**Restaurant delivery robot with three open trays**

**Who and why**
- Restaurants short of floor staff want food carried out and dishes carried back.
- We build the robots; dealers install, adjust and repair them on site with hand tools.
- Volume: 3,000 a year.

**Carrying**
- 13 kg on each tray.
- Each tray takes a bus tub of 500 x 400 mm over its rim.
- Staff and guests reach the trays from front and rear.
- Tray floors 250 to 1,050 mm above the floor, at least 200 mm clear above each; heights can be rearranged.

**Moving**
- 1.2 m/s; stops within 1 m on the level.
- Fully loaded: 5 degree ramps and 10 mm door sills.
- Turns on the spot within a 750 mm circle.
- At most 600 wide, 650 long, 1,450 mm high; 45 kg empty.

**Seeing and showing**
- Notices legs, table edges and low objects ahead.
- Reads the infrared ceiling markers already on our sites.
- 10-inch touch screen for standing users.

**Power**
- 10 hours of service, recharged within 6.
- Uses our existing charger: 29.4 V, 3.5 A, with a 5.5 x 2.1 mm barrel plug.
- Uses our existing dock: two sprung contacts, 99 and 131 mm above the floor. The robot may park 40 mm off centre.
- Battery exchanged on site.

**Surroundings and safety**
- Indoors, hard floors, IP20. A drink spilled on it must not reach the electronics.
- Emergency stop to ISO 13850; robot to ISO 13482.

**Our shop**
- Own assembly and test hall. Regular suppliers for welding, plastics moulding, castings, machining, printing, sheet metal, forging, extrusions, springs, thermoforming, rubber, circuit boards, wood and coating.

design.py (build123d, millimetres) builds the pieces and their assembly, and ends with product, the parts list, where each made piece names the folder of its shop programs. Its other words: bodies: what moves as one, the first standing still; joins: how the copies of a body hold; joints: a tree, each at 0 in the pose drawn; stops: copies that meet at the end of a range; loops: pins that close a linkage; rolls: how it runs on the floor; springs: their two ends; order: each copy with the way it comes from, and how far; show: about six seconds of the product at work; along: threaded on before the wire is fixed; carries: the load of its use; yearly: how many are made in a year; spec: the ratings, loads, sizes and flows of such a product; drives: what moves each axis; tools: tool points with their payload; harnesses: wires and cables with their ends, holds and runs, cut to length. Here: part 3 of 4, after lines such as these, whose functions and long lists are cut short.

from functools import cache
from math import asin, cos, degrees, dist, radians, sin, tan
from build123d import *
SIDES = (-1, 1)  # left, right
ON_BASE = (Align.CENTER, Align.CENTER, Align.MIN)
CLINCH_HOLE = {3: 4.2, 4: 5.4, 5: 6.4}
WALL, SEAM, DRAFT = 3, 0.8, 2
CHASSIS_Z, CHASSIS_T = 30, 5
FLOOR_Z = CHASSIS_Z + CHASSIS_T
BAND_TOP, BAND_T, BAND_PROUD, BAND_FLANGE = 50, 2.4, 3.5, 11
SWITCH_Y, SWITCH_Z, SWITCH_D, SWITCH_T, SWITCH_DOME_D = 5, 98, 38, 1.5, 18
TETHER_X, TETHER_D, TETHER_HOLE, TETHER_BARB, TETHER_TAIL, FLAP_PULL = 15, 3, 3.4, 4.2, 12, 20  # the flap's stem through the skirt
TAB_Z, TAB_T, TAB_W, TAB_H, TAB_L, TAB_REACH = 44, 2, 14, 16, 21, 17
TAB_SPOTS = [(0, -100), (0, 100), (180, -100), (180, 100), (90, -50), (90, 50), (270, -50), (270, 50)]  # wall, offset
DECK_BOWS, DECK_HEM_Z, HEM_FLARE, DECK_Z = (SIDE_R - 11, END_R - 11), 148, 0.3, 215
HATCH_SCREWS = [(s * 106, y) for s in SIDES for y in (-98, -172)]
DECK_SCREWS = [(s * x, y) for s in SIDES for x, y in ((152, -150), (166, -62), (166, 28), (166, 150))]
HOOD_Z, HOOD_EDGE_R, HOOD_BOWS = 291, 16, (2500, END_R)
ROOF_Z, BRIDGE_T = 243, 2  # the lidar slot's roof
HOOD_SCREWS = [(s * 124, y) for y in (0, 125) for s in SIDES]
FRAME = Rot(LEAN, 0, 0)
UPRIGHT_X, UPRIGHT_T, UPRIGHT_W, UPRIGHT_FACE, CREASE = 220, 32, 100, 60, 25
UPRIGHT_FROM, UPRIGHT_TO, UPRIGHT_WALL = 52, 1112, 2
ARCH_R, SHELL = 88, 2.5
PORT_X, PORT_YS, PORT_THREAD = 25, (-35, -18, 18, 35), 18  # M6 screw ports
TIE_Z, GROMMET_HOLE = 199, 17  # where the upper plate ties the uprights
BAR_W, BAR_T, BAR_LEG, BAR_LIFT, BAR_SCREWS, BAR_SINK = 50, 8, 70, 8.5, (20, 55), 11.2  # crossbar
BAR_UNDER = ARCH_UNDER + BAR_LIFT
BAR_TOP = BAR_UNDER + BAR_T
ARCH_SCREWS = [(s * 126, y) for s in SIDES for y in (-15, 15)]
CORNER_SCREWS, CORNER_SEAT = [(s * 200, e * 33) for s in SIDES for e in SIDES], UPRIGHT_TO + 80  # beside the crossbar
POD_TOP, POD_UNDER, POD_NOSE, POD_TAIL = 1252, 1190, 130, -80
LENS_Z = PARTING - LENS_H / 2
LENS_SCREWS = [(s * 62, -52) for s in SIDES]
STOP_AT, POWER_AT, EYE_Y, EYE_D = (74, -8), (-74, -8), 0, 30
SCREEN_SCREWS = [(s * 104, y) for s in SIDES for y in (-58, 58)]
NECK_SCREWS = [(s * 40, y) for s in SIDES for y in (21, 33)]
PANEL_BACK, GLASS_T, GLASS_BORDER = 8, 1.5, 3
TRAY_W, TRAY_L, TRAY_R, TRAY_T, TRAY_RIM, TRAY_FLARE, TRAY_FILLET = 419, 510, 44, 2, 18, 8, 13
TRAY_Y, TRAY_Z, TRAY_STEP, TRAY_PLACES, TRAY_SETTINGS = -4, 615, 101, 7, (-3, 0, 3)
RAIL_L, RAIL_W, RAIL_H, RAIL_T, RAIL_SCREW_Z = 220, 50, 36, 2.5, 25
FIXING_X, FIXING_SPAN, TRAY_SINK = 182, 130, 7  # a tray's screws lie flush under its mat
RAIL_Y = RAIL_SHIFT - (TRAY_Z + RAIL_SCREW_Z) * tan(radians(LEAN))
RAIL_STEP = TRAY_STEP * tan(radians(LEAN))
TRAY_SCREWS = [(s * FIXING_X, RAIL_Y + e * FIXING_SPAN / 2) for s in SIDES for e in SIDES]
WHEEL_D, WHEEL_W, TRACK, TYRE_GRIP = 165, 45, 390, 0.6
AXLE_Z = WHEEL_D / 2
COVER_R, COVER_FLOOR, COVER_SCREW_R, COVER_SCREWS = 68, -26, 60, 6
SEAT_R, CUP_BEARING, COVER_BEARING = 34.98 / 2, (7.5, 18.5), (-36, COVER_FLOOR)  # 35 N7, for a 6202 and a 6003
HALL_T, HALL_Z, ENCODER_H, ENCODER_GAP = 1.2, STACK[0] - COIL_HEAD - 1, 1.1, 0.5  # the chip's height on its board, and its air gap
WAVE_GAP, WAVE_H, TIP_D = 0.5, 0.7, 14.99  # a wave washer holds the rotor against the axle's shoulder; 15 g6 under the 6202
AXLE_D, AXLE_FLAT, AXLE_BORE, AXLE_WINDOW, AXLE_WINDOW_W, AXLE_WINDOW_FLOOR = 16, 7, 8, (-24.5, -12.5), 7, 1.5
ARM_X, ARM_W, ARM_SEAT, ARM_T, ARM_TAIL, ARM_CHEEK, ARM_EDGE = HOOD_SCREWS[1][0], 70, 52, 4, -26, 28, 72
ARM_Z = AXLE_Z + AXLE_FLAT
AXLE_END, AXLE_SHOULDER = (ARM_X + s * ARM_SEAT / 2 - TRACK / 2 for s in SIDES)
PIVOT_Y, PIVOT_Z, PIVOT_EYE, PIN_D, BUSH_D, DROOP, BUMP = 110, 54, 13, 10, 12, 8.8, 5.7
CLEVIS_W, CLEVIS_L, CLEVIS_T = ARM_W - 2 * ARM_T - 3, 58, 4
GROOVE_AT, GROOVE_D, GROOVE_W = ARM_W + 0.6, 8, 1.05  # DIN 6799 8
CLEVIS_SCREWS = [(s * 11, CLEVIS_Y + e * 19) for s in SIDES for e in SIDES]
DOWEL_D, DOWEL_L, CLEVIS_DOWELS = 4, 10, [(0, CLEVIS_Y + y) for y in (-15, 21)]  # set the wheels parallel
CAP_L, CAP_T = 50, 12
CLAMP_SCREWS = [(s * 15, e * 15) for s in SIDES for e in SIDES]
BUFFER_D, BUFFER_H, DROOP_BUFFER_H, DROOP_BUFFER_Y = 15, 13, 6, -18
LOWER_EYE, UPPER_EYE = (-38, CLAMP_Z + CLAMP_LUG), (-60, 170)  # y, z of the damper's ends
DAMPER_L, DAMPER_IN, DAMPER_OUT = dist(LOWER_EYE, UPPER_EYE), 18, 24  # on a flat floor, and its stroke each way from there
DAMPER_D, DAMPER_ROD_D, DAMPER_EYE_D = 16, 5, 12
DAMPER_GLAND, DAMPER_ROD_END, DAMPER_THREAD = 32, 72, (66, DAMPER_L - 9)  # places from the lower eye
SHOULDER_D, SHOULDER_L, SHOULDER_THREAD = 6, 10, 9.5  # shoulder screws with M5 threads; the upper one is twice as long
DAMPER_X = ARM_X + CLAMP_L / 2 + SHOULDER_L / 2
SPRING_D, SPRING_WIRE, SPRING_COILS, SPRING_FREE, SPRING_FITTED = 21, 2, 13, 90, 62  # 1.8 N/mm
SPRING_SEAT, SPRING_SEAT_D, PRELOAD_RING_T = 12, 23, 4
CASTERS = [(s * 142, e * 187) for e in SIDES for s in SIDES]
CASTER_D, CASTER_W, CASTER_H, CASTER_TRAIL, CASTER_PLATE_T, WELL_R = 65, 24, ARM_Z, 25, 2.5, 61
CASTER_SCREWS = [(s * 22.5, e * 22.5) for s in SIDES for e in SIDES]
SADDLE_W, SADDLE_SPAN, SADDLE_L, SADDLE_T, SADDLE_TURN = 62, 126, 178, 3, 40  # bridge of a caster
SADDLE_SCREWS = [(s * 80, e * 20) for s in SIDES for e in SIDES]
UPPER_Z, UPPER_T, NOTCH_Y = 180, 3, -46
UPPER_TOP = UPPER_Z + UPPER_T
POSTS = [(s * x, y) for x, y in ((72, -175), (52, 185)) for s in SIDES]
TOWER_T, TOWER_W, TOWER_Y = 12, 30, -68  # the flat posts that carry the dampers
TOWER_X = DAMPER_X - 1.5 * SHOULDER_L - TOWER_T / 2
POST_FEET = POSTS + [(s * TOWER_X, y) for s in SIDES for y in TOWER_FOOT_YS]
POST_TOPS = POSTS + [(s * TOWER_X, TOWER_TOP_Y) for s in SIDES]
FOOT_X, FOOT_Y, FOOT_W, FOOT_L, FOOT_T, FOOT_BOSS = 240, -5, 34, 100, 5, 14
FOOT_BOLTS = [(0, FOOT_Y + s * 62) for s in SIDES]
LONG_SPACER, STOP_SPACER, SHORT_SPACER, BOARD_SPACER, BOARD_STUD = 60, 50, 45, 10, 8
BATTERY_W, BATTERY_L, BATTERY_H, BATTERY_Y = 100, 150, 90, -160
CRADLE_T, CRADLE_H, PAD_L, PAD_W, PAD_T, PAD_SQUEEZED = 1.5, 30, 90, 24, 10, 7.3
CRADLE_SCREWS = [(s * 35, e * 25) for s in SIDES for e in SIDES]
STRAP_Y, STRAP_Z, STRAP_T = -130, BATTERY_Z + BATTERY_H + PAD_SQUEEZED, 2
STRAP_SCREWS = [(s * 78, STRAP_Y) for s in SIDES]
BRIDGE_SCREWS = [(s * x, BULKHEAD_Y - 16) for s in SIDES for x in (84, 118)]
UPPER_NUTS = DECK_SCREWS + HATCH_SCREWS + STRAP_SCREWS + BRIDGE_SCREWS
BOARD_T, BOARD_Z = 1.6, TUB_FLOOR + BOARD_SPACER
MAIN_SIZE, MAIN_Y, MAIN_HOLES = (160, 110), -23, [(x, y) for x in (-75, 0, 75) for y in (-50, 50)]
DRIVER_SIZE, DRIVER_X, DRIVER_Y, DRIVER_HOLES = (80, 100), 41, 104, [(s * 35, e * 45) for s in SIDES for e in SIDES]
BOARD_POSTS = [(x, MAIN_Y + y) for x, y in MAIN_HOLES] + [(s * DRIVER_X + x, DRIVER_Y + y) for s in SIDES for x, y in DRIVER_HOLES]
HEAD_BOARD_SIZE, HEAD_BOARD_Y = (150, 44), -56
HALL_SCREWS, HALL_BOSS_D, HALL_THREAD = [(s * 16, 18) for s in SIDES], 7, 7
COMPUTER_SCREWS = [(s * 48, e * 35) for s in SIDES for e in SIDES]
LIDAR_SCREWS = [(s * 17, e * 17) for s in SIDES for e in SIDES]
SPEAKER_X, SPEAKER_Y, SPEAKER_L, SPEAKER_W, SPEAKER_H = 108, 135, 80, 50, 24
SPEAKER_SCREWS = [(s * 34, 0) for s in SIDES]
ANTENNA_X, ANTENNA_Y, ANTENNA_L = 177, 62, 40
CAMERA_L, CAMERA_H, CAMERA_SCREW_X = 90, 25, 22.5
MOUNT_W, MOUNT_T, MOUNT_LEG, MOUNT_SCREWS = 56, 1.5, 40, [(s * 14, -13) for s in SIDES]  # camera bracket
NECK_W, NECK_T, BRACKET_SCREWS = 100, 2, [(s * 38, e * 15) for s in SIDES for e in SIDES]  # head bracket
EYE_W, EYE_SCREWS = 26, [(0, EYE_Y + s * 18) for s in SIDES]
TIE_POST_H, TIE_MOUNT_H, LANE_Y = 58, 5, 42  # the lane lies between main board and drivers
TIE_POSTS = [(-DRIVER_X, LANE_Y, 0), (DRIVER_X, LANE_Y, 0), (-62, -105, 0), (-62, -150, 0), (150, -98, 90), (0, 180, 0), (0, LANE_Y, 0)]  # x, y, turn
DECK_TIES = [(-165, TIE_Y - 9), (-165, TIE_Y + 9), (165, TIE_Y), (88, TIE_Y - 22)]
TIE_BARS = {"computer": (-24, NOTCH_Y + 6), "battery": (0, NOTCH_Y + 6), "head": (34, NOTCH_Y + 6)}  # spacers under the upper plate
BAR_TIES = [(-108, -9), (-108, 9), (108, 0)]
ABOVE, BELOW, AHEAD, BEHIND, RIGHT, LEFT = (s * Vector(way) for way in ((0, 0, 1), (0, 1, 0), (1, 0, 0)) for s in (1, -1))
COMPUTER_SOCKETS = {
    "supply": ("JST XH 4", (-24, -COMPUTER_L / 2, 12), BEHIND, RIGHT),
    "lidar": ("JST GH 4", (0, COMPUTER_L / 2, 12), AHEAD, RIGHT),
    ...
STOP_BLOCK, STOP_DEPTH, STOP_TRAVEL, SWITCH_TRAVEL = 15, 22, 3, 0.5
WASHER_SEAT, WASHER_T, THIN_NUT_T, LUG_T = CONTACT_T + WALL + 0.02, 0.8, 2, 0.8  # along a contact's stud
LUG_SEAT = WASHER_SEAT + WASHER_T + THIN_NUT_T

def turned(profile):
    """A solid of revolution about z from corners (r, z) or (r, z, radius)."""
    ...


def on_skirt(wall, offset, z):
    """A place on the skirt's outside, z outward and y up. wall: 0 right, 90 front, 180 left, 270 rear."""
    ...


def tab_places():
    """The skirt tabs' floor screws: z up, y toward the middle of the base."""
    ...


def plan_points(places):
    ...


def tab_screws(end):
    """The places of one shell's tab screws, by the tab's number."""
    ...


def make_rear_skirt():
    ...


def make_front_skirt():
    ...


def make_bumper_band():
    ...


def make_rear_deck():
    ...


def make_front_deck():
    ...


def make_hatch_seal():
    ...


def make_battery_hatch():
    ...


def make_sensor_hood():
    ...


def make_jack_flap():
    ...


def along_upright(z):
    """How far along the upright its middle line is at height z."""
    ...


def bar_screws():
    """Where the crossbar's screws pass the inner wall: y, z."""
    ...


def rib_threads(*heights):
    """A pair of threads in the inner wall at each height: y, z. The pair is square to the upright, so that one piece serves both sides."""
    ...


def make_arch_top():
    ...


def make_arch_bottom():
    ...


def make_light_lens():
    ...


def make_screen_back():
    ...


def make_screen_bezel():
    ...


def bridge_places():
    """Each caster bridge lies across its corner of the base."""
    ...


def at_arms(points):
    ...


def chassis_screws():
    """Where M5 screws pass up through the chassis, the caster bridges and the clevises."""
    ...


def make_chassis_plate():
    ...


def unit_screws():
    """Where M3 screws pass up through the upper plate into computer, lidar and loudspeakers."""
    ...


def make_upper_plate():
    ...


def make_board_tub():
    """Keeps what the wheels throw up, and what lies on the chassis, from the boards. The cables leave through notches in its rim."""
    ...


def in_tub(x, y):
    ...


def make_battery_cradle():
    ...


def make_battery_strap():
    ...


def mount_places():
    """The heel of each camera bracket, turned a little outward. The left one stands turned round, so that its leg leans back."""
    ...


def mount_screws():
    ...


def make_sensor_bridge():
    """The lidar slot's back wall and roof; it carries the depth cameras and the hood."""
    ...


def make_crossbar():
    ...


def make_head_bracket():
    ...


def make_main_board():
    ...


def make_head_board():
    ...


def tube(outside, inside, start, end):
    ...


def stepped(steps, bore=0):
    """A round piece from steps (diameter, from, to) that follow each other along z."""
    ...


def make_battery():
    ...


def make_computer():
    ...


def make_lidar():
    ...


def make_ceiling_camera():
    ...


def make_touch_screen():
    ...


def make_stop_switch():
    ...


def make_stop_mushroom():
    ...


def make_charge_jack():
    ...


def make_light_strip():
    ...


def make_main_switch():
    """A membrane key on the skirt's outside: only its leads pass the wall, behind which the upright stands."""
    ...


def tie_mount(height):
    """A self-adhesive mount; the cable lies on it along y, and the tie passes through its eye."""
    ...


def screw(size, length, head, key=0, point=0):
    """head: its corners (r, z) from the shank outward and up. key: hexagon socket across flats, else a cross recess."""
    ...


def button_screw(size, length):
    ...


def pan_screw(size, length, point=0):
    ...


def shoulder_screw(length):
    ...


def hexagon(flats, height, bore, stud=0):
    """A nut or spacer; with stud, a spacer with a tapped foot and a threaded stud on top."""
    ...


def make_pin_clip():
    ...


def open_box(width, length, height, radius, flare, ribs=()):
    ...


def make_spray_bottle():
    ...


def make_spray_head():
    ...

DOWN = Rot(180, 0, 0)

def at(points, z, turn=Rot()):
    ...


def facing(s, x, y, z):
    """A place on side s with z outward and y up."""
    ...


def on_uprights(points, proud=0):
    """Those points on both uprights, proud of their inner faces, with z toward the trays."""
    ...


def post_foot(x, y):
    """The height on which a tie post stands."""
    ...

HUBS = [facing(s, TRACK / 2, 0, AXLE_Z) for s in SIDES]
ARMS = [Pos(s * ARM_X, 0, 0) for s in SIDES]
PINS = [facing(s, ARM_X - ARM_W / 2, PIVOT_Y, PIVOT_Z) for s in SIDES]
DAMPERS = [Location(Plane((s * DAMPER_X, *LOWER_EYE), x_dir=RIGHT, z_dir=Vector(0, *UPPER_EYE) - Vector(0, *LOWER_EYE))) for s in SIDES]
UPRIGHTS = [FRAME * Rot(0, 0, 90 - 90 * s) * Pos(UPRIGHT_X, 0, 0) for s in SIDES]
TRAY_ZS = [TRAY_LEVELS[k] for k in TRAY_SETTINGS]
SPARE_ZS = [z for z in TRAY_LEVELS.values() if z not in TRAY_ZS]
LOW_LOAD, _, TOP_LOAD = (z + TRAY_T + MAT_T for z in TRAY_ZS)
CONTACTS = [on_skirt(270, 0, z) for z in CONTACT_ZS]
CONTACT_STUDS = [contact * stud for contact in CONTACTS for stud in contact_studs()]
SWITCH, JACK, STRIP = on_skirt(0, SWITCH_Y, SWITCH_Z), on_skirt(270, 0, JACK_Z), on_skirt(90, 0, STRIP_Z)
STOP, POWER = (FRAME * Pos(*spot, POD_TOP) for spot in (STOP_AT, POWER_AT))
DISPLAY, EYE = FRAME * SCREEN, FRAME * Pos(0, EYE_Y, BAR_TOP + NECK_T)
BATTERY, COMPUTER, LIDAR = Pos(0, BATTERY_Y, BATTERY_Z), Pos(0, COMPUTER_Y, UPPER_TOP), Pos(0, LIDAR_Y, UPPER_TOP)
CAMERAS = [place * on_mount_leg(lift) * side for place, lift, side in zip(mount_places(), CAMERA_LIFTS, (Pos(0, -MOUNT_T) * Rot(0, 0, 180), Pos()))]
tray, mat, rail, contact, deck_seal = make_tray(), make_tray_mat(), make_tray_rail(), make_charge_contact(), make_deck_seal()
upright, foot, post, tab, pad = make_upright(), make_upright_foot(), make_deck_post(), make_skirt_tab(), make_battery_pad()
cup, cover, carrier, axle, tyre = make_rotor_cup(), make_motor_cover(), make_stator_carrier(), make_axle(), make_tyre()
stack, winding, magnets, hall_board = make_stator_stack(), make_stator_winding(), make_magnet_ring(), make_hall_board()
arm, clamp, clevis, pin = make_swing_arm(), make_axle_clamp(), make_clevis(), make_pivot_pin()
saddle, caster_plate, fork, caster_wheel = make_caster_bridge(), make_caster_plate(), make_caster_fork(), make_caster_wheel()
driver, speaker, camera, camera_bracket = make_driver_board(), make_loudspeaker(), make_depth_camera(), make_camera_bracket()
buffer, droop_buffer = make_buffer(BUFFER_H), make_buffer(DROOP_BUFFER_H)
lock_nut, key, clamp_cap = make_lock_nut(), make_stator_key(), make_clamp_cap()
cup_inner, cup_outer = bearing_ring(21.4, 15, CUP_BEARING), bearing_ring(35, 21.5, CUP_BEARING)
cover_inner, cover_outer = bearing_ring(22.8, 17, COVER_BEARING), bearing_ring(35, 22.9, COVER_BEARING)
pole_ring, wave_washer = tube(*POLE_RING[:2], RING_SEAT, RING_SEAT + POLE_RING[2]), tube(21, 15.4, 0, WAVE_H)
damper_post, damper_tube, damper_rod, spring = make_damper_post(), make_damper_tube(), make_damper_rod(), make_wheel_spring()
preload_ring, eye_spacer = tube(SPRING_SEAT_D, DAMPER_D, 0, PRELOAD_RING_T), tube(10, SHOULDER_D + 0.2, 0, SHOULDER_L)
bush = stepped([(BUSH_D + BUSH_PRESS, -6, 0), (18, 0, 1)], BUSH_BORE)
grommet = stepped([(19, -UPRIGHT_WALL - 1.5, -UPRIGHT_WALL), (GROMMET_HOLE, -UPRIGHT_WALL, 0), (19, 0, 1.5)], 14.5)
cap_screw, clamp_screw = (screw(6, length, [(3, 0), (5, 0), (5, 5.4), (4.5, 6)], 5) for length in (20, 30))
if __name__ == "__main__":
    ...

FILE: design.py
    sunk_screw, bar_screw = screw(4, 8, [(2, -2.48), (4.48, 0)], 2.5), screw(5, 16, [(2.5, -3.1), (BAR_SINK / 2, 0)], 3)
    blanking_screw = screw(5, 6, [(2.5, 0), (3.5, 0), (3, 0.8)], 2.5)
    dowel = turned([(0, 0), (1.6, 0), (DOWEL_D / 2, 0.4), (DOWEL_D / 2, DOWEL_L - 0.4), (1.6, DOWEL_L), (0, DOWEL_L)])
    tray_screw = screw(4, 6, [(2, 2 - TRAY_SINK / 2), (TRAY_SINK / 2, 0)], 2.5)
    contact_stud, washer = stepped([(4, 0, 15)]), tube(9, 4.3, 0, WASHER_T)
    mount_nut, clinch_nut, chassis_nut = (stepped([(CLINCH_HOLE[size], -0.9, 0), body], size)
                                          for size, body in ((3, (6.3, 0, 1.5)), (4, (7.9, 0, 2)), (5, (8.7, 0, 2))))
    long_spacer, short_spacer, board_spacer = hexagon(7, LONG_SPACER, 4, 8), hexagon(7, SHORT_SPACER, 4), hexagon(5, BOARD_SPACER, 3, BOARD_STUD)
    tie_post, low_mount, antenna = tie_mount(TIE_POST_H), tie_mount(TIE_MOUNT_H), Box(12, ANTENNA_L, 1, align=ON_BASE)
    assembly = Compound(children=[
        Pos() * make_chassis_plate(),  # Chassis plate-1
        *[place * saddle for place in bridge_places()],  # Caster bridge
        *[place * caster_plate for place in bridge_places()],  # Caster plate
        *[place * fork for place in at(CASTERS, 0)],  # Caster fork
        *[Pos(x, y - CASTER_TRAIL, CASTER_D / 2) * Rot(0, 90, 0) * caster_wheel for x, y in CASTERS],  # Caster wheel
        *[place * hole * button_screw(5, 10) for place in bridge_places()
          for hole in at(CASTER_SCREWS, CASTER_H - CASTER_PLATE_T, DOWN)],  # Caster screw
        *[place * hole * chassis_nut for place in bridge_places() for hole in at(CASTER_SCREWS, CASTER_H + SADDLE_T)],  # Caster nut
        *[place * button_screw(5, 12) for place in at(chassis_screws(), CHASSIS_Z, DOWN)],  # Chassis screw
        *[place * hole * chassis_nut for places, points, sheet in ((bridge_places(), SADDLE_SCREWS, SADDLE_T), (ARMS, CLEVIS_SCREWS, CLEVIS_T))
          for place in places for hole in at(points, FLOOR_Z + sheet)],  # Chassis nut
        *[place * dowel for place in at(at_arms(CLEVIS_DOWELS), CHASSIS_Z)],  # Clevis dowel
        *[hub * axle for hub in HUBS],  # Axle
        *[hub * Pos(0, 0, AXLE_END) * stepped([(12, -3, 0), (AXLE_BORE + 0.2, 0, 9)], 5.8) for hub in HUBS],  # Cable sleeve
        *[hub * key for hub in HUBS],  # Stator key
        *[hub * carrier for hub in HUBS],  # Stator carrier
        *[hub * stack for hub in HUBS],  # Stator stack
        *[hub * winding for hub in HUBS],  # Stator winding
        *[hub * Pos(0, 0, HALL_Z) * Rot(0, 180, 0) * hall_board for hub in HUBS],  # Hall board
        *[hub * place * pan_screw(3, 6) for hub in HUBS for place in at(HALL_SCREWS, HALL_Z - HALL_T, DOWN)],  # Hall screw
        *[hub * Pos(0, 0, CUP_BEARING[0] - WAVE_GAP) * wave_washer for hub in HUBS],  # Wave washer
        *[hub * cup for hub in HUBS],  # Rotor cup
        *[hub * magnets for hub in HUBS],  # Magnet ring
        *[hub * cover for hub in HUBS],  # Motor cover
        *[hub * pole_ring for hub in HUBS],  # Encoder ring
        *[hub * Pos(0, 0, CUP_BEARING[0]) * cup_inner for hub in HUBS],  # Cup bearing inner
        *[hub * Pos(0, 0, CUP_BEARING[0]) * cup_outer for hub in HUBS],  # Cup bearing outer
        *[hub * Pos(0, 0, COVER_BEARING[0]) * cover_inner for hub in HUBS],  # Cover bearing inner
        *[hub * Pos(0, 0, COVER_BEARING[0]) * cover_outer for hub in HUBS],  # Cover bearing outer
        *[hub * hole * Pos(0, 0, -WHEEL_W / 2) * DOWN * pan_screw(3, 10)
          for hub in HUBS for hole in PolarLocations(COVER_SCREW_R, COVER_SCREWS)],  # Cover screw
        *[hub * tyre for hub in HUBS],  # Tyre
        *[place * arm for place in ARMS],  # Swing arm
        *[place * clamp for place in ARMS],  # Axle clamp
        *[place * Pos(0, 0, ARM_Z + ARM_T) * clamp_cap for place in ARMS],  # Clamp cap
        *[place * hole * clamp_screw for place in ARMS for hole in at(CLAMP_SCREWS, ARM_Z + ARM_T + CAP_T)],  # Clamp screw
        *[place * facing(s, CLEVIS_W / 2, PIVOT_Y, PIVOT_Z) * bush for place in ARMS for s in SIDES],  # Pivot bush
        *[place * clevis for place in ARMS],  # Clevis
        *[place * pin for place in PINS],  # Pivot pin
        *[place * Pos(0, 0, GROOVE_AT) * make_pin_clip() for place in PINS],  # Pin clip
        *[place * Pos(0, DROOP_BUFFER_Y, FLOOR_Z) * droop_buffer for place in ARMS],  # Droop buffer
        *[place * Pos(0, 0, UPPER_Z - STOP_SPACER) * DOWN * buffer for place in ARMS],  # Buffer
        *[place * post for place in at(POSTS, FLOOR_Z)],  # Deck post
        *[Pos(s * TOWER_X, 0, 0) * damper_post for s in SIDES],  # Damper post
        *[place * button_screw(5, 12) for place in at(POST_FEET, CHASSIS_Z, DOWN) + at(POST_TOPS, UPPER_TOP)],  # Post screw
        *[place * damper_tube for place in DAMPERS],  # Damper tube
        *[place * damper_rod for place in DAMPERS],  # Damper rod
        *[place * Pos(0, 0, SPRING_SEAT) * spring for place in DAMPERS],  # Wheel spring

        *[place * Pos(0, 0, SPRING_SEAT + SPRING_FITTED + z) * preload_ring for place in DAMPERS for z in (0, PRELOAD_RING_T)],  # Preload ring
        *[facing(s, DAMPER_X + SHOULDER_L / 2, *LOWER_EYE) * shoulder_screw(SHOULDER_L) for s in SIDES],  # Lower damper screw
        *[facing(s, DAMPER_X + SHOULDER_L / 2, *UPPER_EYE) * shoulder_screw(2 * SHOULDER_L) for s in SIDES],  # Upper damper screw
        *[facing(s, TOWER_X + TOWER_T / 2, *UPPER_EYE) * eye_spacer for s in SIDES],  # Damper spacer
        Pos() * make_upper_plate(),  # Upper plate-1
        *[place * clinch_nut for place in at(UPPER_NUTS, UPPER_Z, DOWN)],  # Clinch nut
        *[place * hexagon(7, STOP_SPACER, 4, 8) for place in at(HOOD_SCREWS[:2], UPPER_Z - STOP_SPACER)],  # Stop spacer
        *[place * long_spacer for place in at(HOOD_SCREWS[:2], UPPER_TOP)],  # Long spacer
        *[place * short_spacer for place in at(HOOD_SCREWS, ROOF_Z) + at(TIE_BARS.values(), UPPER_Z, DOWN)],  # Short spacer
        *[place * button_screw(4, 8) for place in at(TIE_BARS.values(), UPPER_TOP)],  # Spacer screw
        Pos(0, BATTERY_Y, FLOOR_Z) * make_battery_cradle(),  # Battery cradle-1
        *[Pos(0, BATTERY_Y) * place * button_screw(4, 6) for place in at(CRADLE_SCREWS, FLOOR_Z + CRADLE_T)],  # Cradle screw
        *[place * pad for place in [Pos(0, BATTERY_Y + e * 52, FLOOR_Z + CRADLE_T) for e in SIDES] + [Pos(0, STRAP_Y, STRAP_Z - PAD_T)]],  # Battery pad
        BATTERY * make_battery(),  # Battery-1
        Pos() * make_battery_strap(),  # Battery strap-1
        *[place * button_screw(4, 8) for place in at(STRAP_SCREWS, UPPER_TOP + STRAP_T)],  # Strap screw
        Pos() * make_board_tub(),  # Board tub-1
        *[place * board_spacer for place in at(BOARD_POSTS, BOARD_Z, DOWN)],  # Board spacer
        Pos(0, MAIN_Y, BOARD_Z) * make_main_board(),  # Main board-1
        *[Pos(s * DRIVER_X, DRIVER_Y, BOARD_Z) * driver for s in SIDES],  # Driver board
        *[place * pan_screw(3, 6) for place in at(BOARD_POSTS, BOARD_Z + BOARD_T)],  # Board screw
        *[Pos(x, y, post_foot(x, y)) * Rot(0, 0, turn) * tie_post for x, y, turn in TIE_POSTS],  # Tie post
        *[place * Rot(0, 0, 90) * low_mount for place in at(DECK_TIES, UPPER_TOP) + [FRAME * p for p in at(BAR_TIES, BAR_TOP)]],  # Tie mount
        COMPUTER * make_computer(),  # Computer-1
        LIDAR * make_lidar(),  # Lidar-1
        *[Pos(s * SPEAKER_X, SPEAKER_Y, UPPER_TOP) * speaker for s in SIDES],  # Loudspeaker
        *[place * pan_screw(3, 8) for place in at(unit_screws(), UPPER_Z, DOWN)],  # Unit screw
        *[Pos(s * ANTENNA_X, ANTENNA_Y, DECK_Z) * antenna for s in SIDES],  # Antenna
        Pos() * make_sensor_bridge(),  # Sensor bridge-1
        *[place * button_screw(4, 8) for place in at(BRIDGE_SCREWS, UPPER_TOP + BRIDGE_T) + at(HOOD_SCREWS[2:], ROOF_Z - BRIDGE_T, DOWN)],  # Bridge screw
        *[place * camera_bracket for place in mount_places()],  # Camera bracket
        *[place * mount_nut for place in at(mount_screws(), ROOF_Z + MOUNT_T)],  # Mount nut
        *[place * pan_screw(3, 6) for place in at(mount_screws(), ROOF_Z - BRIDGE_T, DOWN)],  # Mount screw
        *[place * camera for place in CAMERAS],  # Depth camera
        *[place * Pos(s * CAMERA_SCREW_X, -MOUNT_T) * Rot(90, 0, 0) * pan_screw(3, 6) for place in CAMERAS for s in SIDES],  # Camera screw
        Pos() * make_rear_skirt(),  # Rear skirt-1
        Pos() * make_front_skirt(),  # Front skirt-1
        *[place * tab for place in tab_places()],  # Skirt tab
        *[seat * clinch_nut for place, spot in zip(tab_places(), TAB_SPOTS)
          for seat in (place * Pos(0, 0, TAB_T), on_skirt(*spot, TAB_Z) * Pos(0, 0, -WALL - 0.05 - TAB_T) * DOWN)],  # Tab nut
        *[on_skirt(*spot, TAB_Z) * sunk_screw for spot in TAB_SPOTS],  # Tab screw
        Pos() * make_bumper_band(),  # Bumper band-1
        *[place * button_screw(4, 12) for place in at(plan_points(tab_places()), CHASSIS_Z - BAND_T, DOWN)],  # Band screw
        *[place * contact for place in CONTACTS],  # Charge contact
        *[place * contact_stud for place in CONTACT_STUDS],  # Contact stud
        *[place * Pos(0, 0, WASHER_SEAT) * washer for place in CONTACT_STUDS],  # Contact washer
        *[place * Pos(0, 0, WASHER_SEAT + WASHER_T) * hexagon(7, THIN_NUT_T, 4) for place in CONTACT_STUDS[::2]],  # Terminal nut
        *[place * Pos(0, 0, z) * lock_nut for place, z in zip(CONTACT_STUDS, 2 * (LUG_SEAT + LUG_T, WASHER_SEAT + WASHER_T))],  # Contact nut
        SWITCH * make_main_switch(),  # Main switch-1
        SWITCH * stepped([(SWITCH_DOME_D, SWITCH_T - SWITCH_TRAVEL, SWITCH_T + SWITCH_TRAVEL)]),  # Main switch knob-1
        JACK * make_charge_jack(),  # Charge jack-1
        JACK * Pos(0, 0, -WALL - 0.04) * DOWN * hexagon(13, 4, 8),  # Jack nut-1
        JACK * make_jack_flap(),  # Jack flap-1
        STRIP * make_light_strip(),  # Light strip-1
        Pos() * make_rear_deck(),  # Rear deck-1
        Pos() * make_front_deck(),  # Front deck-1
        *[Rot(0, 0, turn) * deck_seal for turn in (0, 180)],  # Deck seal
        Pos() * make_hatch_seal(),  # Hatch seal-1
        Pos() * make_battery_hatch(),  # Battery hatch-1
        *[place * button_screw(4, 8) for place in at(DECK_SCREWS + HATCH_SCREWS, UPPER_TOP + SHELL)],  # Deck screw
        Pos() * make_sensor_hood(),  # Sensor hood-1
        *[place * button_screw(4, 8) for place in at(HOOD_SCREWS, HOOD_Z)],  # Hood screw
        *[Pos(s * FOOT_X, 0, 0) * foot for s in SIDES],  # Upright foot
        *[Pos(s * FOOT_X, 0, 0) * place * button_screw(8, 20) for s in SIDES for place in at(FOOT_BOLTS, CHASSIS_Z, DOWN)],  # Foot bolt
        *[place * upright for place in UPRIGHTS],  # Upright
        *[place * Pos(PORT_X, y, UPRIGHT_FROM - FOOT_T) * DOWN * cap_screw for place in UPRIGHTS for y in PORT_YS],  # Upright screw
        *[place * grommet for place in on_uprights([(0, along_upright(TIE_Z))])],  # Grommet
        *[place * button_screw(5, 12) for place in on_uprights(rib_threads(TIE_Z), UPPER_T)],  # Tie screw
        *[Pos(s * UPRIGHT_X, RAIL_Y - k * RAIL_STEP, z) * Rot(0, 0, 90 - 90 * s) * rail
          for k, z in zip(TRAY_SETTINGS, TRAY_ZS) for s in SIDES],  # Tray rail
        *[place * button_screw(5, 12) for z in TRAY_ZS for place in on_uprights(rib_threads(z + RAIL_SCREW_Z), RAIL_T)],  # Rail screw
        *[place * blanking_screw for place in on_uprights(rib_threads(*(z + RAIL_SCREW_Z for z in SPARE_ZS)))],  # Blanking screw
        *[Pos(0, 0, z) * tray for z in TRAY_ZS],  # Tray
        *[place * tray_screw for z in TRAY_ZS for place in at(TRAY_SCREWS, z + TRAY_T)],  # Tray screw
        *[Pos(0, TRAY_Y, z + TRAY_T) * mat for z in TRAY_ZS],  # Tray mat
        FRAME * make_crossbar(),  # Crossbar-1
        *[place * bar_screw for place in on_uprights(bar_screws())],  # Crossbar screw
        FRAME * make_arch_bottom(),  # Arch bottom-1
        FRAME * make_arch_top(),  # Arch top-1
        *[FRAME * place * pan_screw(3.5, 19, 2.8) for place in at(ARCH_SCREWS, BAR_UNDER - SHELL, DOWN)],  # Arch screw
        *[FRAME * place * pan_screw(3.5, 13, 2.8) for place in at(CORNER_SCREWS, CORNER_SEAT - SHELL, DOWN)],  # Corner screw
        FRAME * make_light_lens(),  # Light lens-1
        FRAME * Pos(0, HEAD_BOARD_Y, LENS_Z + SHELL) * make_head_board(),  # Head board-1
        *[FRAME * place * pan_screw(2.9, 13, 2.3) for place in at(LENS_SCREWS, LENS_Z + SHELL + BOARD_T)],  # Lens screw
        FRAME * make_head_bracket(),  # Head bracket-1
        *[FRAME * place * button_screw(4, 10) for place in at(BRACKET_SCREWS, BAR_TOP + NECK_T)],  # Bracket screw
        EYE * make_ceiling_camera(),  # Ceiling camera-1
        *[FRAME * place * pan_screw(3, 10) for place in at(EYE_SCREWS, BAR_TOP + NECK_T + 2)],  # Eye screw
        FRAME * Pos(0, EYE_Y, POD_TOP) * stepped([(EYE_D - 1, 0, 2)]),  # Camera window-1
        STOP * make_stop_switch(),  # Stop switch-1
        STOP * make_stop_mushroom(),  # Stop mushroom-1
        STOP * Pos(0, 0, -SHELL) * DOWN * hexagon(25, 3, 22),  # Panel nut-1
        POWER * stepped([(16, -16, 0), (18, 0, 1.2), (12, 1.2, 1.6)]),  # Power button-1
        POWER * Pos(0, 0, -SHELL) * DOWN * hexagon(19, 3, 16),  # Button nut-1
        DISPLAY * make_screen_back(),  # Screen back-1
        *[DISPLAY * place * button_screw(4, 8) for place in at(NECK_SCREWS, SHELL)],  # Neck screw
        *[DISPLAY * place * clinch_nut for place in at(NECK_SCREWS, -NECK_T, DOWN)],  # Neck nut
        DISPLAY * make_screen_bezel(),  # Screen bezel-1
        DISPLAY * make_touch_screen(),  # Touch screen-1
        *[DISPLAY * place * pan_screw(3, 6) for place in at(SCREEN_SCREWS, PANEL_BACK - SHELL, DOWN)],  # Screen screw
        Pos(4, 4, LOW_LOAD) * open_box(376, 476, 124, 50, 9, (0, 19)),  # Bus tub-1
        Pos(-124, -160, TOP_LOAD) * open_box(140, 134, 104, 16, 2),  # Caddy-1
        Pos(104, -166, TOP_LOAD) * open_box(184, 118, 64, 22, 6),  # Low box-1
        Pos(86, 92, TOP_LOAD) * open_box(244, 276, 138, 24, 7),  # Tall box-1
        Pos(-142, -176, TOP_LOAD + 2.5) * make_spray_bottle(),  # Spray bottle-1
        Pos(-142, -176, TOP_LOAD + 2.5) * Rot(0, 0, -55) * make_spray_head(),  # Spray head-1
    ])


# Parts list

WHITE, BLACK, COATED = "#f2f1ec plastic", "#1d1e20 plastic", "#1d1e20 paint"
STEEL, STRONG_STEEL, SHEET_ALLOY, DIE_ALLOY = "steel DC01", "structural steel S355", "aluminium 5052-H32", "aluminium A380"
MADE = {
    ("ABS", WHITE): ["Rear skirt", "Front skirt", "Arch top", "Arch bottom", "Screen back"],
    ("ABS", BLACK): ["Rear deck", "Front deck", "Battery hatch", "Sensor hood", "Screen bezel", "Board tub"],
    ("ABS", "#8e9092 plastic"): ["Bumper band"],
    ("TPU", "#d9d8d3 plastic"): ["Jack flap"],
    ("PC", "#35aef0 plastic"): ["Light lens"],
    ("rubber NR", "black rubber"): ["Tyre"],
    ("silicone", "#343536 plastic"): ["Tray mat"],
    ("foam", "black foam"): ["Battery pad"],
    (SHEET_ALLOY, COATED): ["Tray", "Sensor bridge"],
    (SHEET_ALLOY, "aluminium"): ["Chassis plate", "Upper plate"],
    ("aluminium 6063-T6", "#f2f1ec paint"): ["Upright"],
    ("aluminium 6061-T6", "aluminium"): ["Crossbar", "Deck post", "Damper post", "Axle clamp", "Clamp cap"],
    (DIE_ALLOY, "aluminium"): ["Rotor cup", "Stator carrier", "Upright foot"],
    (DIE_ALLOY, COATED): ["Motor cover"],
    (STRONG_STEEL, COATED): ["Tray rail"],
    (STEEL, "zinc steel"): ["Skirt tab", "Battery cradle", "Battery strap", "Camera bracket"],
    (STRONG_STEEL, "zinc steel"): ["Caster bridge", "Clevis", "Swing arm", "Head bracket"],
    ("steel C45", "blackened steel"): ["Axle"],
    ("spring steel", "blackened steel"): ["Wheel spring"],
    ("stainless steel 303", "stainless steel"): ["Pivot pin"],
    ("brass C260", "#77736b nickel"): ["Charge contact"],
    ("FR4", "green plastic"): ["Main board", "Driver board", "Head board", "Hall board"],
}
# Machine screws that have no lock nut carry a dry locking patch, which their standard names leave out
STANDARD = {
    "ISO7380 M8x20": ["Foot bolt"], "ISO4762 M6x20": ["Upright screw"], "ISO4762 M6x30": ["Clamp screw"],
    "ISO7380 M5x10": ["Caster screw"], "CLINCH M5": ["Caster nut", "Chassis nut"],
    "ISO7380 M5x12": ["Post screw", "Chassis screw", "Tie screw", "Rail screw"], "ISO2338 4x10": ["Clevis dowel"], "ISO7380 M4x6": ["Cradle screw"],
    "ISO7380 M4x8": ["Strap screw", "Bridge screw", "Neck screw", "Spacer screw"],
    "ISO7380 M4x10": ["Bracket screw"], "ISO7380 M4x12": ["Band screw"],
    "ISO10642 M4x8": ["Tab screw"], "ISO7045 M3x6": ["Board screw", "Mount screw", "Camera screw", "Screen screw", "Hall screw"],
    "ISO7045 M3x8": ["Unit screw"], "ISO7045 M3x10": ["Cover screw", "Eye screw"],
    "TAPPING 3.5x19": ["Arch screw"], "TAPPING 3.5x13": ["Corner screw"], "TAPPING 2.9x13": ["Lens screw"], "STUD M4x15": ["Contact stud"],
    "ISO10511 M4": ["Contact nut"], "ISO7089 M4": ["Contact washer"], "ISO4035 M8x1": ["Jack nut"],
    "ISO4035 M4": ["Terminal nut"], "CLINCH M4": ["Clinch nut", "Tab nut", "Neck nut"], "CLINCH M3": ["Mount nut"],
    "DIN6799 8": ["Pin clip"], "JACK 5.5x2.1": ["Charge jack"],
    "BEARING 6202": ["Cup bearing inner", "Cup bearing outer"], "BEARING 6003": ["Cover bearing inner", "Cover bearing outer"],
}
PITCH = {3: 0.5, 4: 0.7, 5: 0.8, 16: 1, 22: 1}


def thread(size, start, end, points=((0, 0),), male=False):
    return [{"male": male, "d": size, "pitch": PITCH[size], "from": [x, y, start], "to": [x, y, end]} for x, y in points]


def unit(name, material, finish, grams, threads=(), **more):
    return {"bought": name, "material": material, "finish": finish, "grams": grams, **({"threads": threads} if threads else {}), **more}


MOTOR = "frameless outer-rotor BLDC motor 24 V 150 W, 27 slots, 30 poles, 0.8 N m/A"
CASTER = "swivel plate castor 65 mm, 50 kg, ball swivel, wheel with a soft PU tread of 75 Shore A"
DAMPER = "oil damper for a coil spring, 126 mm between eyes, 42 mm stroke, M16 x 1 body"
STOP_BUTTON = "emergency stop switch 22 mm, short body, 2 NC, 30 V 3 A"
MAIN_SWITCH = "self-adhesive sealed membrane switch 38 x 1.5, one key with a metal dome and rear leads, 30 V 0.1 A"
SEAL_TAPE = "self-adhesive closed-cell foam sealing tape 5 x 3"
UNITS = {
    "Stator stack": unit(MOTOR + ", stator", "electrical steel M400-50A", "steel", 530),
    "Stator winding": unit(MOTOR + ", stator", "copper", "copper", 330),
    "Magnet ring": unit(MOTOR + ", rotor", "mild steel S235", "nickel", 310),
    "Stator key": unit("parallel key DIN 6885-3 A 6 x 4 x 12", "steel C45", "steel", 2),
    "Encoder ring": unit("magnetic encoder pole ring 84 x 74 x 4, 62 pole pairs", "PA6", BLACK, 15),
    "Wave washer": unit("bearing preload wave washer 15.4 x 21 x 0.3, free height 1.5, 120 N at 0.5", "spring steel", "blackened steel", 0.4,
                        flexible=True),
    "Damper tube": unit(DAMPER, "aluminium 6061-T6", COATED, 42, thread(DAMPER_D, *DAMPER_THREAD, male=True)),
    "Damper rod": unit(DAMPER, "steel C45", "chrome", 22),
    "Preload ring": unit("knurled ring nut M16 x 1, 23 x 4", "aluminium 6061-T6", "aluminium", 2, thread(DAMPER_D, 0, PRELOAD_RING_T)),
    **{f"{end} damper screw": unit(f"socket shoulder screw 6 x {length}, M5", "alloy steel 42CrMo4", "blackened steel", grams,
                                   thread(5, -length, -length - SHOULDER_THREAD, male=True))
       for end, length, grams in (("Lower", SHOULDER_L, 6), ("Upper", 2 * SHOULDER_L, 8))},
    "Damper spacer": unit("round spacer 6.2 x 10 x 10", "PA6", WHITE, 0.5),
    "Caster plate": unit(CASTER, STEEL, "zinc steel", 115),
    "Caster fork": unit(CASTER, STEEL, "zinc steel", 135),
    "Caster wheel": unit(CASTER, "PA6", "#5b5e62 plastic", 95),
    "Pivot bush": unit("flanged polymer plain bearing 10 x 12 x 7, bore E10 once pressed in", "acetal (POM)", "#d8c98c plastic", 1),
    "Buffer": unit("rubber buffer 15 x 13, 70 Shore A, M4 stud", "rubber NR", "black rubber", 5, thread(4, 0, -5, male=True)),
    "Droop buffer": unit("rubber buffer 15 x 6, 70 Shore A, M4 stud", "rubber NR", "black rubber", 3.5, thread(4, 0, -5, male=True)),
    "Long spacer": unit("hexagon spacer M4 x 60, male-female", "brass C360", "brass", 21,
                        thread(4, 0, 8) + thread(4, LONG_SPACER, LONG_SPACER + 8, male=True)),
    "Stop spacer": unit("hexagon spacer M4 x 50, male-female", "brass C360", "brass", 18,
                        thread(4, 0, 8) + thread(4, STOP_SPACER, STOP_SPACER + 8, male=True)),
    "Short spacer": unit("hexagon spacer M4 x 45, female", "brass C360", "brass", 12, thread(4, 0, SHORT_SPACER)),
    "Board spacer": unit("hexagon spacer M3 x 10, male-female, 8 mm stud", "brass C360", "brass", 2,
                         thread(3, 0, 6) + thread(3, BOARD_SPACER, BOARD_SPACER + BOARD_STUD, male=True)),
    "Tray screw": unit("countersunk socket screw M4 x 6, small head of 7 mm", "stainless steel 304", "stainless steel", 0.7,
                       thread(4, 2 - TRAY_SINK / 2, -6, male=True)),
    "Blanking screw": unit("nylon blanking screw M5 x 6, flat head", "PA6", WHITE, 0.2, thread(5, 0, -6, male=True)),
    "Hatch seal": unit(SEAL_TAPE, "foam", "black foam", 2),
    "Deck seal": unit(SEAL_TAPE, "foam", "black foam", 2),
    "Grommet": unit("cable grommet 14.5 x 17 x 2", "rubber EPDM", "black rubber", 1),
    "Cable sleeve": unit("strain relief grommet 6 x 8 x 12", "rubber EPDM", "black rubber", 1),
    "Tie post": unit("self-adhesive cable tie standoff 58 mm", "PA6", WHITE, 3),
    "Tie mount": unit("self-adhesive cable tie mount 16 x 16", "PA6", WHITE, 1),
    "Battery": unit("lithium-ion battery pack 7S6P 25.9 V 15.6 Ah with 30 A protection board, serial gauge, thermistor, "
                    "XT60 female socket and carrying loop", "PC-ABS V0", "#2467b8 plastic", 2500),
    "Computer": unit("navigation computer 24 V 15 W, wide input, with heat sink, fan, Wi-Fi, CAN and stereo amplifier", "aluminium 6063-T6",
                     "#3a3d42 paint", 420, thread(3, 0, 7, COMPUTER_SCREWS)),
    "Lidar": unit("2D lidar sensor 25 m, 5 V 2 W", "PC", BLACK, 170, thread(3, 0, 7, LIDAR_SCREWS)),
    "Loudspeaker": unit("boxed loudspeaker 4 ohm 20 W", "ABS", BLACK, 130, thread(3, 0, 7, SPEAKER_SCREWS)),
    "Light strip": unit("self-adhesive blue LED strip 240 x 8 in a diffusing sleeve, 12 V 1 W", "silicone", "#35aef0 plastic", 9),
    "Antenna": unit("self-adhesive Wi-Fi antenna 40 x 12 with coax lead", "FR4", BLACK, 2),
    "Depth camera": unit("USB depth camera 90 x 25 x 25, 5 V 2 W", "aluminium 6063-T6", "#4a4d52 paint", 75,
                         [{"male": False, "d": 3, "pitch": 0.5, "from": [s * CAMERA_SCREW_X, 0, 0], "to": [s * CAMERA_SCREW_X, 6, 0]} for s in SIDES]),
    "Ceiling camera": unit("USB infrared marker camera module 5 V 1 W", "PC", BLACK, 25),
    "Camera window": unit("infrared filter glass 29 x 2", "glass", "#15151a plastic", 3),
    "Touch screen": unit("10.1 inch USB-C touch display with cover glass, 5 V 5 W", STEEL, "#0c0e14 plastic", 380,
                         thread(3, PANEL_BACK, PANEL_BACK + 5, SCREEN_SCREWS)),
    "Stop switch": unit(STOP_BUTTON, "PA6", "#e6e2b8 plastic", 14, thread(22, 0, -12, male=True)),
    "Stop mushroom": unit(STOP_BUTTON, "PA6", "#b5121b plastic", 8),
    "Main switch": unit(MAIN_SWITCH, "PET", "#e0a93c plastic", 2),
    "Main switch knob": unit(MAIN_SWITCH, "PET", "#4a4036 plastic", 0.4),
    "Panel nut": unit("panel nut M22 x 1", "PA6", BLACK, 1, thread(22, 0, 3)),
    "Power button": unit("flat push button switch 16 mm, 24 V 0.1 A", "stainless steel 304", "stainless steel", 12, thread(16, 0, -10, male=True)),
    "Button nut": unit("panel nut M16 x 1", "brass C360", "nickel", 3, thread(16, 0, 3)),
    "Bus tub": unit("bus tub 500 x 400", "PP", "#2b1909 plastic", 1100, prop=True),
    "Caddy": unit("caddy 140 x 134", "PP", WHITE, 150, prop=True),
    "Low box": unit("food box 184 x 118", "PP", "#e4e0d4 plastic", 110, prop=True),
    "Tall box": unit("storage box 276 x 244", "PP", WHITE, 400, prop=True),
    "Spray bottle": unit("spray bottle 750 ml", "PET", "#5a3a36 plastic", 500, prop=True),
    "Spray head": unit("spray bottle 750 ml", "PP", WHITE, 25, prop=True),
}


def normal(place):
    return Plane(place).z_dir


def point(place, *local):
    return [round(value, 2) for value in (place * Pos(*local)).position]


def copies(name, count, batch=0):
    """The names in one batch of count copies."""
    return [f"{name}-{batch * count + k + 1}" for k in range(count)]


def joined(how, name, count, hosts):
    """count copies of name are joined to each of hosts."""
    return [[copy, host, how] for batch, host in enumerate(hosts) for copy in copies(name, count, batch)]


# Bodies and joints

HANDS = ("left", "right")
CORNERS = ("rear left", "rear right", "front left", "front right")
ON_ARM = {"Swing arm": 1, "Axle clamp": 1, "Clamp cap": 1, "Stator key": 1, "Pivot pin": 1, "Pin clip": 1,
          "Clamp screw": 4, "Axle": 1, "Stator carrier": 1, "Stator stack": 1, "Hall screw": 2,
          "Stator winding": 1, "Hall board": 1, "Cable sleeve": 1, "Cup bearing inner": 1, "Cover bearing inner": 1,
          "Wave washer": 1, "Lower damper screw": 1}
ON_DAMPER, ON_ROD = {"Damper tube": 1, "Preload ring": 2}, {"Damper rod": 1, "Wheel spring": 1}
ON_WHEEL = {"Rotor cup": 1, "Magnet ring": 1, "Motor cover": 1, "Encoder ring": 1, "Cup bearing outer": 1, "Cover bearing outer": 1,
            "Cover screw": COVER_SCREWS, "Tyre": 1}
bodies, joints, loops, springs = {"base": ["Chassis plate-1"]}, [], [], []
for k, (hand, s, damper) in enumerate(zip(HANDS, SIDES, DAMPERS)):
    for body, members in (("arm", ON_ARM), ("wheel", ON_WHEEL), ("damper", ON_DAMPER), ("rod", ON_ROD)):
        bodies[f"{hand} {body}"] = [copy for name, count in members.items() for copy in copies(name, count, k)]
    loops += [{"between": [f"{hand} rod", f"{hand} arm"], "at": point(damper, 0, 0, 0), "axis": [1, 0, 0]}]
    springs += [{"copy": f"Wheel spring-{k + 1}", "from": [f"{hand} rod", point(damper, 0, 0, SPRING_SEAT)],
                 "to": [f"{hand} damper", point(damper, 0, 0, SPRING_SEAT + SPRING_FITTED)]}]
    # The floor holds the arm against its spring: positive with the drive wheel on a sill, negative with it in a dip.
    joints += [{"name": f"{hand} suspension", "type": "hinge", "on": "base", "moves": f"{hand} arm",
                "at": [s * ARM_X, PIVOT_Y, PIVOT_Z], "axis": [-1, 0, 0], "range": [-DROOP, BUMP], "holds_by": "load"},
               {"name": f"{hand} damper eye", "type": "hinge", "on": "base", "moves": f"{hand} damper",
                "at": [s * DAMPER_X, *UPPER_EYE], "axis": [1, 0, 0]},
               {"name": f"{hand} damper", "type": "slide", "on": f"{hand} damper", "moves": f"{hand} rod",
                "at": point(damper, 0, 0, DAMPER_GLAND), "axis": list(normal(damper)), "range": [-DAMPER_OUT, DAMPER_IN]},
               {"name": f"{hand} wheel", "type": "hinge", "on": f"{hand} arm", "moves": f"{hand} wheel",
                "at": [s * TRACK / 2, 0, AXLE_Z], "axis": [-1, 0, 0]}]
for k, (corner, (x, y)) in enumerate(zip(CORNERS, CASTERS), 1):
    bodies |= {f"{corner} fork": [f"Caster fork-{k}"], f"{corner} caster": [f"Caster wheel-{k}"]}
    joints += [{"name": f"{corner} swivel", "type": "hinge", "on": "base", "moves": f"{corner} fork", "at": [x, y, 75], "axis": [0, 0, 1]},
               {"name": f"{corner} caster", "type": "hinge", "on": f"{corner} fork", "moves": f"{corner} caster",
                "at": [x, y - CASTER_TRAIL, CASTER_D / 2], "axis": [-1, 0, 0]}]
bodies |= {"flap": ["Jack flap-1"], "mushroom": ["Stop mushroom-1"], "knob": ["Main switch knob-1"]}
FLAP_MOVES = {"range": {"slide": [0, FLAP_PULL], "turn": [0, 90]}, "after": {"jack flap.slide": FLAP_PULL}}
joints += [{"name": name, "type": kind, "on": "base", "moves": body, "at": list(place.position), "axis": list(normal(place)), **more}
           for name, kind, body, place, more in (("jack flap", "turn-slide", "flap", JACK * Pos(TETHER_X, 0), FLAP_MOVES),
                                                 ("stop button", "slide", "mushroom", STOP, {"range": [-STOP_TRAVEL, 0]}),
                                                 ("main switch", "slide", "knob", SWITCH, {"range": [-SWITCH_TRAVEL, 0]}))]

joins = [
    *[[f"{a}-{k}", f"{b}-{k}", how] for k in (1, 2) for a, b, how in (
        ("Stator carrier", "Axle", "press"), ("Stator stack", "Stator carrier", "press"),
        ("Cup bearing inner", "Axle", "press"), ("Cover bearing inner", "Axle", "press"),
        ("Cup bearing outer", "Rotor cup", "press"), ("Cover bearing outer", "Motor cover", "press"),
        ("Magnet ring", "Rotor cup", "glue"), ("Encoder ring", "Motor cover", "glue"), ("Tyre", "Rotor cup", "press"),
        ("Cable sleeve", "Axle", "press"))],
    *joined("press", "Pivot bush", 2, copies("Clevis", 2)),
    *joined("press", "Clevis dowel", 4, ["Chassis plate-1"]),
    *joined("press", "Chassis nut", 4, copies("Caster bridge", 4) + copies("Clevis", 2)),
    *joined("press", "Caster nut", 4, copies("Caster bridge", 4)),
    *joined("press", "Clinch nut", len(UPPER_NUTS), ["Upper plate-1"]),
    *joined("press", "Tab nut", 2, copies("Skirt tab", len(TAB_SPOTS))),
    *joined("press", "Neck nut", 4, ["Head bracket-1"]),
    *joined("press", "Mount nut", 2, copies("Camera bracket", 2)),
    *joined("press", "Contact stud", 2, copies("Charge contact", 2)),
    *joined("glue", "Main switch", 1, ["Rear skirt-1"]),
    *joined("glue", "Light strip", 1, ["Front skirt-1"]),
    *joined("glue", "Battery pad", 1, ["Battery cradle-1", "Battery cradle-1", "Battery strap-1"]),
    *joined("snap", "Grommet", 1, copies("Upright", 2)),
    *joined("glue", "Tie post", 1, ["Board tub-1" if in_tub(x, y) else "Chassis plate-1" for x, y, _ in TIE_POSTS]),
    *joined("glue", "Tie mount", 1, ["Upper plate-1"] * len(DECK_TIES) + ["Crossbar-1"] * len(BAR_TIES)),
    *joined("glue", "Antenna", 2, ["Front deck-1"]),
    *joined("glue", "Hatch seal", 1, ["Rear deck-1"]),
    *joined("glue", "Deck seal", 1, ["Rear deck-1", "Front deck-1"]),
    *joined("glue", "Camera window", 1, ["Arch top-1"]),
    *joined("glue", "Touch screen", 1, ["Screen bezel-1"]),
    *joined("rests", "Tray mat", 1, copies("Tray", 3)),
    *[[f"{name}-1", "Tray mat-3", "rests"] for name in ("Caddy", "Low box", "Tall box")],
    ["Bus tub-1", "Tray mat-1", "rests"], ["Spray bottle-1", "Caddy-1", "rests"],
]

# Order of assembly

ALONG = normal(FRAME)
TIE_SPACERS = {name: f"Short spacer-{n}" for n, name in enumerate(TIE_BARS, len(HOOD_SCREWS) + 1)}


def put(names, way=None, travel=40):
    step = {"put": [names] if isinstance(names, str) else names}
    return step if way is None else step | {"from": list(way), "travel": travel}


def led(name, *moves):
    return {"put": [name], "path": [list(move) for move in moves]}


def group(name, *steps):
    return {"group": name, "steps": list(steps)}


def drive_unit(k):
    hand, n, outward = HANDS[k], k + 1, Vector(SIDES[k], 0, 0)
    return [
        group(f"{hand} rotor", put(f"Rotor cup-{n}"), put(f"Magnet ring-{n}", -outward),
              put([f"Cup bearing outer-{n}", f"Cup bearing inner-{n}"], -outward, 45), put(f"Tyre-{n}", -outward, 60)),
        group(f"{hand} cover", put(f"Motor cover-{n}"), put([f"Cover bearing outer-{n}", f"Cover bearing inner-{n}"], outward),
              put(f"Encoder ring-{n}", outward)),
        group(f"{hand} motor", put(f"Axle-{n}"), put(f"Stator key-{n}", ABOVE), put(f"Stator carrier-{n}", -outward, 130),
              put([f"Stator stack-{n}", f"Stator winding-{n}"], -outward, 130), put(f"Hall board-{n}", -outward, 100),
              put(copies("Hall screw", 2, k), -outward), put(f"Cable sleeve-{n}", -outward), put(f"Wave washer-{n}", outward),
              put(f"@{hand} rotor", outward, 50), put(f"@{hand} cover", -outward, 100), put(copies("Cover screw", COVER_SCREWS, k), -outward)),
        group(f"{hand} clevis", put(f"Clevis-{n}"), put(copies("Chassis nut", 4, len(CASTERS) + k), ABOVE),
              *[put(bush, (s, 0, 0)) for bush, s in zip(copies("Pivot bush", 2, k), SIDES)]),
        group(f"{hand} swing arm", put(f"Swing arm-{n}"), put(f"@{hand} clevis", BELOW), put(f"Pivot pin-{n}", -outward, 90),
              put(f"Pin clip-{n}", BEHIND * SIDES[k], 20)),
        group(f"{hand} strut", put([f"Damper tube-{n}", f"Damper rod-{n}"]), put(f"Wheel spring-{n}", normal(DAMPERS[k]), 110),
              *[put(ring, normal(DAMPERS[k])) for ring in copies("Preload ring", 2, k)]),
        group(f"{hand} drive", put(f"Axle clamp-{n}"), put(f"@{hand} strut", outward), put(f"Lower damper screw-{n}", outward),
              put(f"@{hand} motor", outward, 80), put(f"@{hand} swing arm", ABOVE), put(f"Clamp cap-{n}", ABOVE),
              put(copies("Clamp screw", 4, k), ABOVE)),
        put(f"@{hand} drive", ABOVE, 120), put(copies("Chassis screw", 4, len(CASTERS) + k), BELOW),
        put(f"Damper post-{n}", ABOVE, 150), put(copies("Post screw", 2, 2 + k), BELOW),
        put(f"Damper spacer-{n}", ABOVE), put(f"Upper damper screw-{n}", outward)]

def caster_unit(k):
    """A caster is screwed from below to the clinch nuts of its bridge."""
    n, place = k + 1, bridge_places()[k]
    return [group(f"caster {n}", put(f"Caster bridge-{n}"), put(copies("Chassis nut", 4, k) + copies("Caster nut", 4, k), ABOVE),
                  put([f"Caster {name}-{n}" for name in ("plate", "fork", "wheel")], BELOW, 70),
                  *[led(name, BELOW * 12, (place * Pos(x, y)).position - place.position)
                    for name, (x, y) in zip(copies("Caster screw", 4, k), CASTER_SCREWS)]),
            put(f"@caster {n}", ABOVE, 100), put(copies("Chassis screw", 4, k), BELOW)]


def skirt_tabs(end):
    """The tabs of one shell are screwed to it."""
    return [step for n, place in tab_screws(end).items() for step in (put(f"@tab {n}", BELOW), put(f"Tab screw-{n}", normal(place)))]


def upright_unit(k):
    """An upright is wired on the bench, and comes up to the upper plate from the side."""
    outward = Vector(SIDES[k], 0, 0)
    return [group(f"{HANDS[k]} upright", put(f"Upright-{k + 1}"), put(f"Grommet-{k + 1}", -outward), put(f"Upright foot-{k + 1}", -ALONG),
                  put(copies("Upright screw", 4, k), -ALONG), put(copies("Blanking screw", 2 * len(SPARE_ZS), k), -outward)),
            led(f"@{HANDS[k]} upright", ABOVE * 4, outward * 80), put(copies("Tie screw", 2, k), -outward, 20),
            put(copies("Foot bolt", 2, k), BELOW)]


def tray_unit(k):
    return [led(f"Tray-{k + 1}", ABOVE * 40, BEHIND * 600), put(copies("Tray screw", 4, k), ABOVE),
            led(f"Tray mat-{k + 1}", ABOVE * 40, BEHIND * 600)]


order = [
    put("Chassis plate-1"),
    put(copies("Clevis dowel", 4) + copies("Droop buffer", 2), ABOVE), *[step for k in range(len(CASTERS)) for step in caster_unit(k)],
    *drive_unit(0), *drive_unit(1),
    put("Board tub-1", ABOVE, 160), put(copies("Board spacer", len(BOARD_POSTS)) + copies("Tie post", len(TIE_POSTS)), ABOVE, 100),
    put(copies("Deck post", len(POSTS)), ABOVE, 140), put(copies("Post screw", len(POSTS)), BELOW),
    put(["Battery cradle-1", "Main board-1", *copies("Driver board", 2)], ABOVE, 160),
    put(copies("Cradle screw", 4) + copies("Board screw", len(BOARD_POSTS)) + copies("Battery pad", 2), ABOVE, 160),
    group("upper deck", put("Upper plate-1"), put(copies("Clinch nut", len(UPPER_NUTS)) + copies("Stop spacer", 2), BELOW),
          put(copies("Long spacer", 2), ABOVE), put(copies("Buffer", 2), BELOW),
          put(copies("Spacer screw", len(TIE_BARS)), ABOVE), put(list(TIE_SPACERS.values()), BELOW),
          put(["Computer-1", "Lidar-1", *copies("Loudspeaker", 2), *copies("Tie mount", len(DECK_TIES))], ABOVE),
          put(copies("Unit screw", len(unit_screws())), BELOW)),
    put("@upper deck", ABOVE, 100), put(copies("Post screw", len(POST_FEET + POST_TOPS))[len(POST_FEET):], ABOVE),
    *upright_unit(0), *upright_unit(1),
    group("screen", put("Head bracket-1"), put(copies("Neck nut", 4), -normal(DISPLAY), 6),
          put("Screen back-1", normal(DISPLAY)), put(copies("Neck screw", 4), normal(DISPLAY)),
          put("Screen bezel-1", normal(DISPLAY)), put("Touch screen-1", normal(DISPLAY)), put(copies("Screen screw", 4), -normal(DISPLAY))),
    group("head", put("Arch bottom-1"), put("Light lens-1", ALONG), put("Head board-1", ALONG), put(copies("Lens screw", 2), ALONG),
          put("Crossbar-1", ALONG, 200), put("@screen", ALONG, 120), put(copies("Bracket screw", 4), ALONG),
          put("Ceiling camera-1", ALONG), put(copies("Eye screw", 2), ALONG),
          put(copies("Tie mount", len(DECK_TIES + BAR_TIES))[len(DECK_TIES):], ALONG)),
    put("@head", ALONG, 100), *[put(copies("Crossbar screw", 4, k), (-s, 0, 0)) for k, s in enumerate(SIDES)],
    group("arch top", put("Arch top-1"), put(["Camera window-1", "Power button-1"], ALONG), put(["Stop switch-1", "Stop mushroom-1"], ALONG),
          put(["Panel nut-1", "Button nut-1"], -ALONG)),
    put("@arch top", Plane(DISPLAY).y_dir, 200), put(copies("Arch screw", 4), -ALONG),
    *[led(name, -ALONG * 30, LEFT * x) for name, (x, _) in zip(copies("Corner screw", 4), CORNER_SCREWS)],
    *[group(f"tab {n}", put(f"Skirt tab-{n}"), put(f"Tab nut-{2 * n}", -normal(on_skirt(*spot, TAB_Z))), put(f"Tab nut-{2 * n - 1}", ABOVE))
      for n, spot in enumerate(TAB_SPOTS, 1)],
    *[group(f"contact {k + 1}", put(f"Charge contact-{k + 1}"),
            *[put(f"Contact stud-{n + 1}", -normal(CONTACT_STUDS[n])) for n in (2 * k, 2 * k + 1)]) for k in (0, 1)],
    group("front skirt", put("Front skirt-1"), *skirt_tabs(1), put("Light strip-1", normal(STRIP))),
    group("rear skirt", put("Rear skirt-1"), *skirt_tabs(-1),
          put(["Main switch-1", "Main switch knob-1"], normal(SWITCH)),
          put("Charge jack-1", normal(JACK)), put("Jack nut-1", -normal(JACK)), put("Jack flap-1", normal(JACK)),
          *[put(f"@contact {n}", normal(place)) for n, place in enumerate(CONTACTS, 1)],
          *[put(f"{name}-{n}", normal(place)) for name, step in (("Contact washer", 1), ("Terminal nut", 2), ("Contact nut", 1))
            for n, place in enumerate(CONTACT_STUDS[::step], 1)]),
    put("@front skirt", AHEAD, 220), put("@rear skirt", BEHIND, 380),
    put("Bumper band-1", BELOW, 60), put(copies("Band screw", len(TAB_SPOTS)), BELOW),
    group("rear deck", put("Rear deck-1"), put("Hatch seal-1", ABOVE), put("Deck seal-1", BEHIND)),
    group("front deck", put("Front deck-1"), put("Deck seal-2", AHEAD)),
    led("@rear deck", ALONG * 44, BEHIND * 300), led("@front deck", ABOVE * 62, AHEAD * 320),
    put(copies("Deck screw", len(DECK_SCREWS)) + copies("Antenna", 2), ABOVE),
    *[group(f"camera {n}", put(f"Camera bracket-{n}"), put(copies("Mount nut", 2, n - 1), ABOVE), put(f"Depth camera-{n}", Plane(place).y_dir),
            put(copies("Camera screw", 2, n - 1), -Plane(place).y_dir)) for n, place in enumerate(CAMERAS, 1)],
    group("sensors", put("Sensor bridge-1"), *[put(f"@camera {n}", ABOVE) for n in (1, 2)], put(copies("Mount screw", 4), BELOW),
          put(copies("Short spacer", 2, 1), ABOVE), put(copies("Bridge screw", 2, 2), BELOW)),
    put("@sensors", ABOVE, 80), put(copies("Bridge screw", 4) + copies("Short spacer", 2), ABOVE, 80),
    put("Sensor hood-1", ABOVE, 90), put(copies("Hood screw", 4), ABOVE),
    led("Battery-1", ABOVE * 134, BEHIND * 240),  # this way passes under the lowest tray, with room for a hand
    group("strap", put("Battery strap-1"), put("Battery pad-3", BELOW)), put("@strap", ABOVE), put(copies("Strap screw", 2), ABOVE),
    put("Battery hatch-1", ABOVE, 80), put(copies("Deck screw", len(DECK_SCREWS + HATCH_SCREWS))[len(DECK_SCREWS):], ABOVE),
    *[put(names, (-s, 0, 0)) for k, s in enumerate(len(TRAY_ZS) * SIDES) for names in (f"Tray rail-{k + 1}", copies("Rail screw", 2, k))],
    *[step for k in range(len(TRAY_ZS)) for step in tray_unit(k)],
    *[led(f"{name}-1", ABOVE * 25, BEHIND * 600) for name in ("Bus tub", "Tall box", "Low box")],
    group("caddy", put("Caddy-1"), put(["Spray bottle-1", "Spray head-1"], ABOVE, 120)), led("@caddy", ABOVE * 18, BEHIND * 300),
]


# Wiring


def heading(place, way):
    return [round(value, 4) for value in (place * Pos(way)).position - place.position]


def end_on(copy, place, kind, mouth, out, row=AHEAD, **more):
    return {"on": copy, "by": kind, "at": point(place, *mouth), "out": heading(place, out), "row": heading(place, row), **more}


def on_board(copy, ref, **more):
    return {"board": copy, "ref": ref, **more}


def on_computer(socket, **more):
    return end_on("Computer-1", COMPUTER, *COMPUTER_SOCKETS[socket], **more)


def hold(spot, along, place=Pos(), **more):
    return {"at": point(place, *spot), "along": heading(place, along), **more}


def post_tie(n, **more):
    x, y, turn = TIE_POSTS[n - 1]
    return hold((x, y, post_foot(x, y) + TIE_POST_H + 3), RIGHT if turn else AHEAD, tie=f"Tie post-{n}", **more)


def spacer_tie(name, bundle, **more):
    x, y = TIE_BARS[name]
    return hold((x, y - 4 - bundle / 2, UPPER_Z - 36), ABOVE, tie=TIE_SPACERS[name], **more)


def deck_tie(n):
    return hold((*DECK_TIES[n - 1], UPPER_TOP + TIE_MOUNT_H + 3), RIGHT, tie=f"Tie mount-{n}", after=HEAD)


def bar_tie(n):
    return hold((*BAR_TIES[n - 1], BAR_TOP + TIE_MOUNT_H + 3), RIGHT, FRAME, tie=f"Tie mount-{len(DECK_TIES) + n}", after=HEAD)
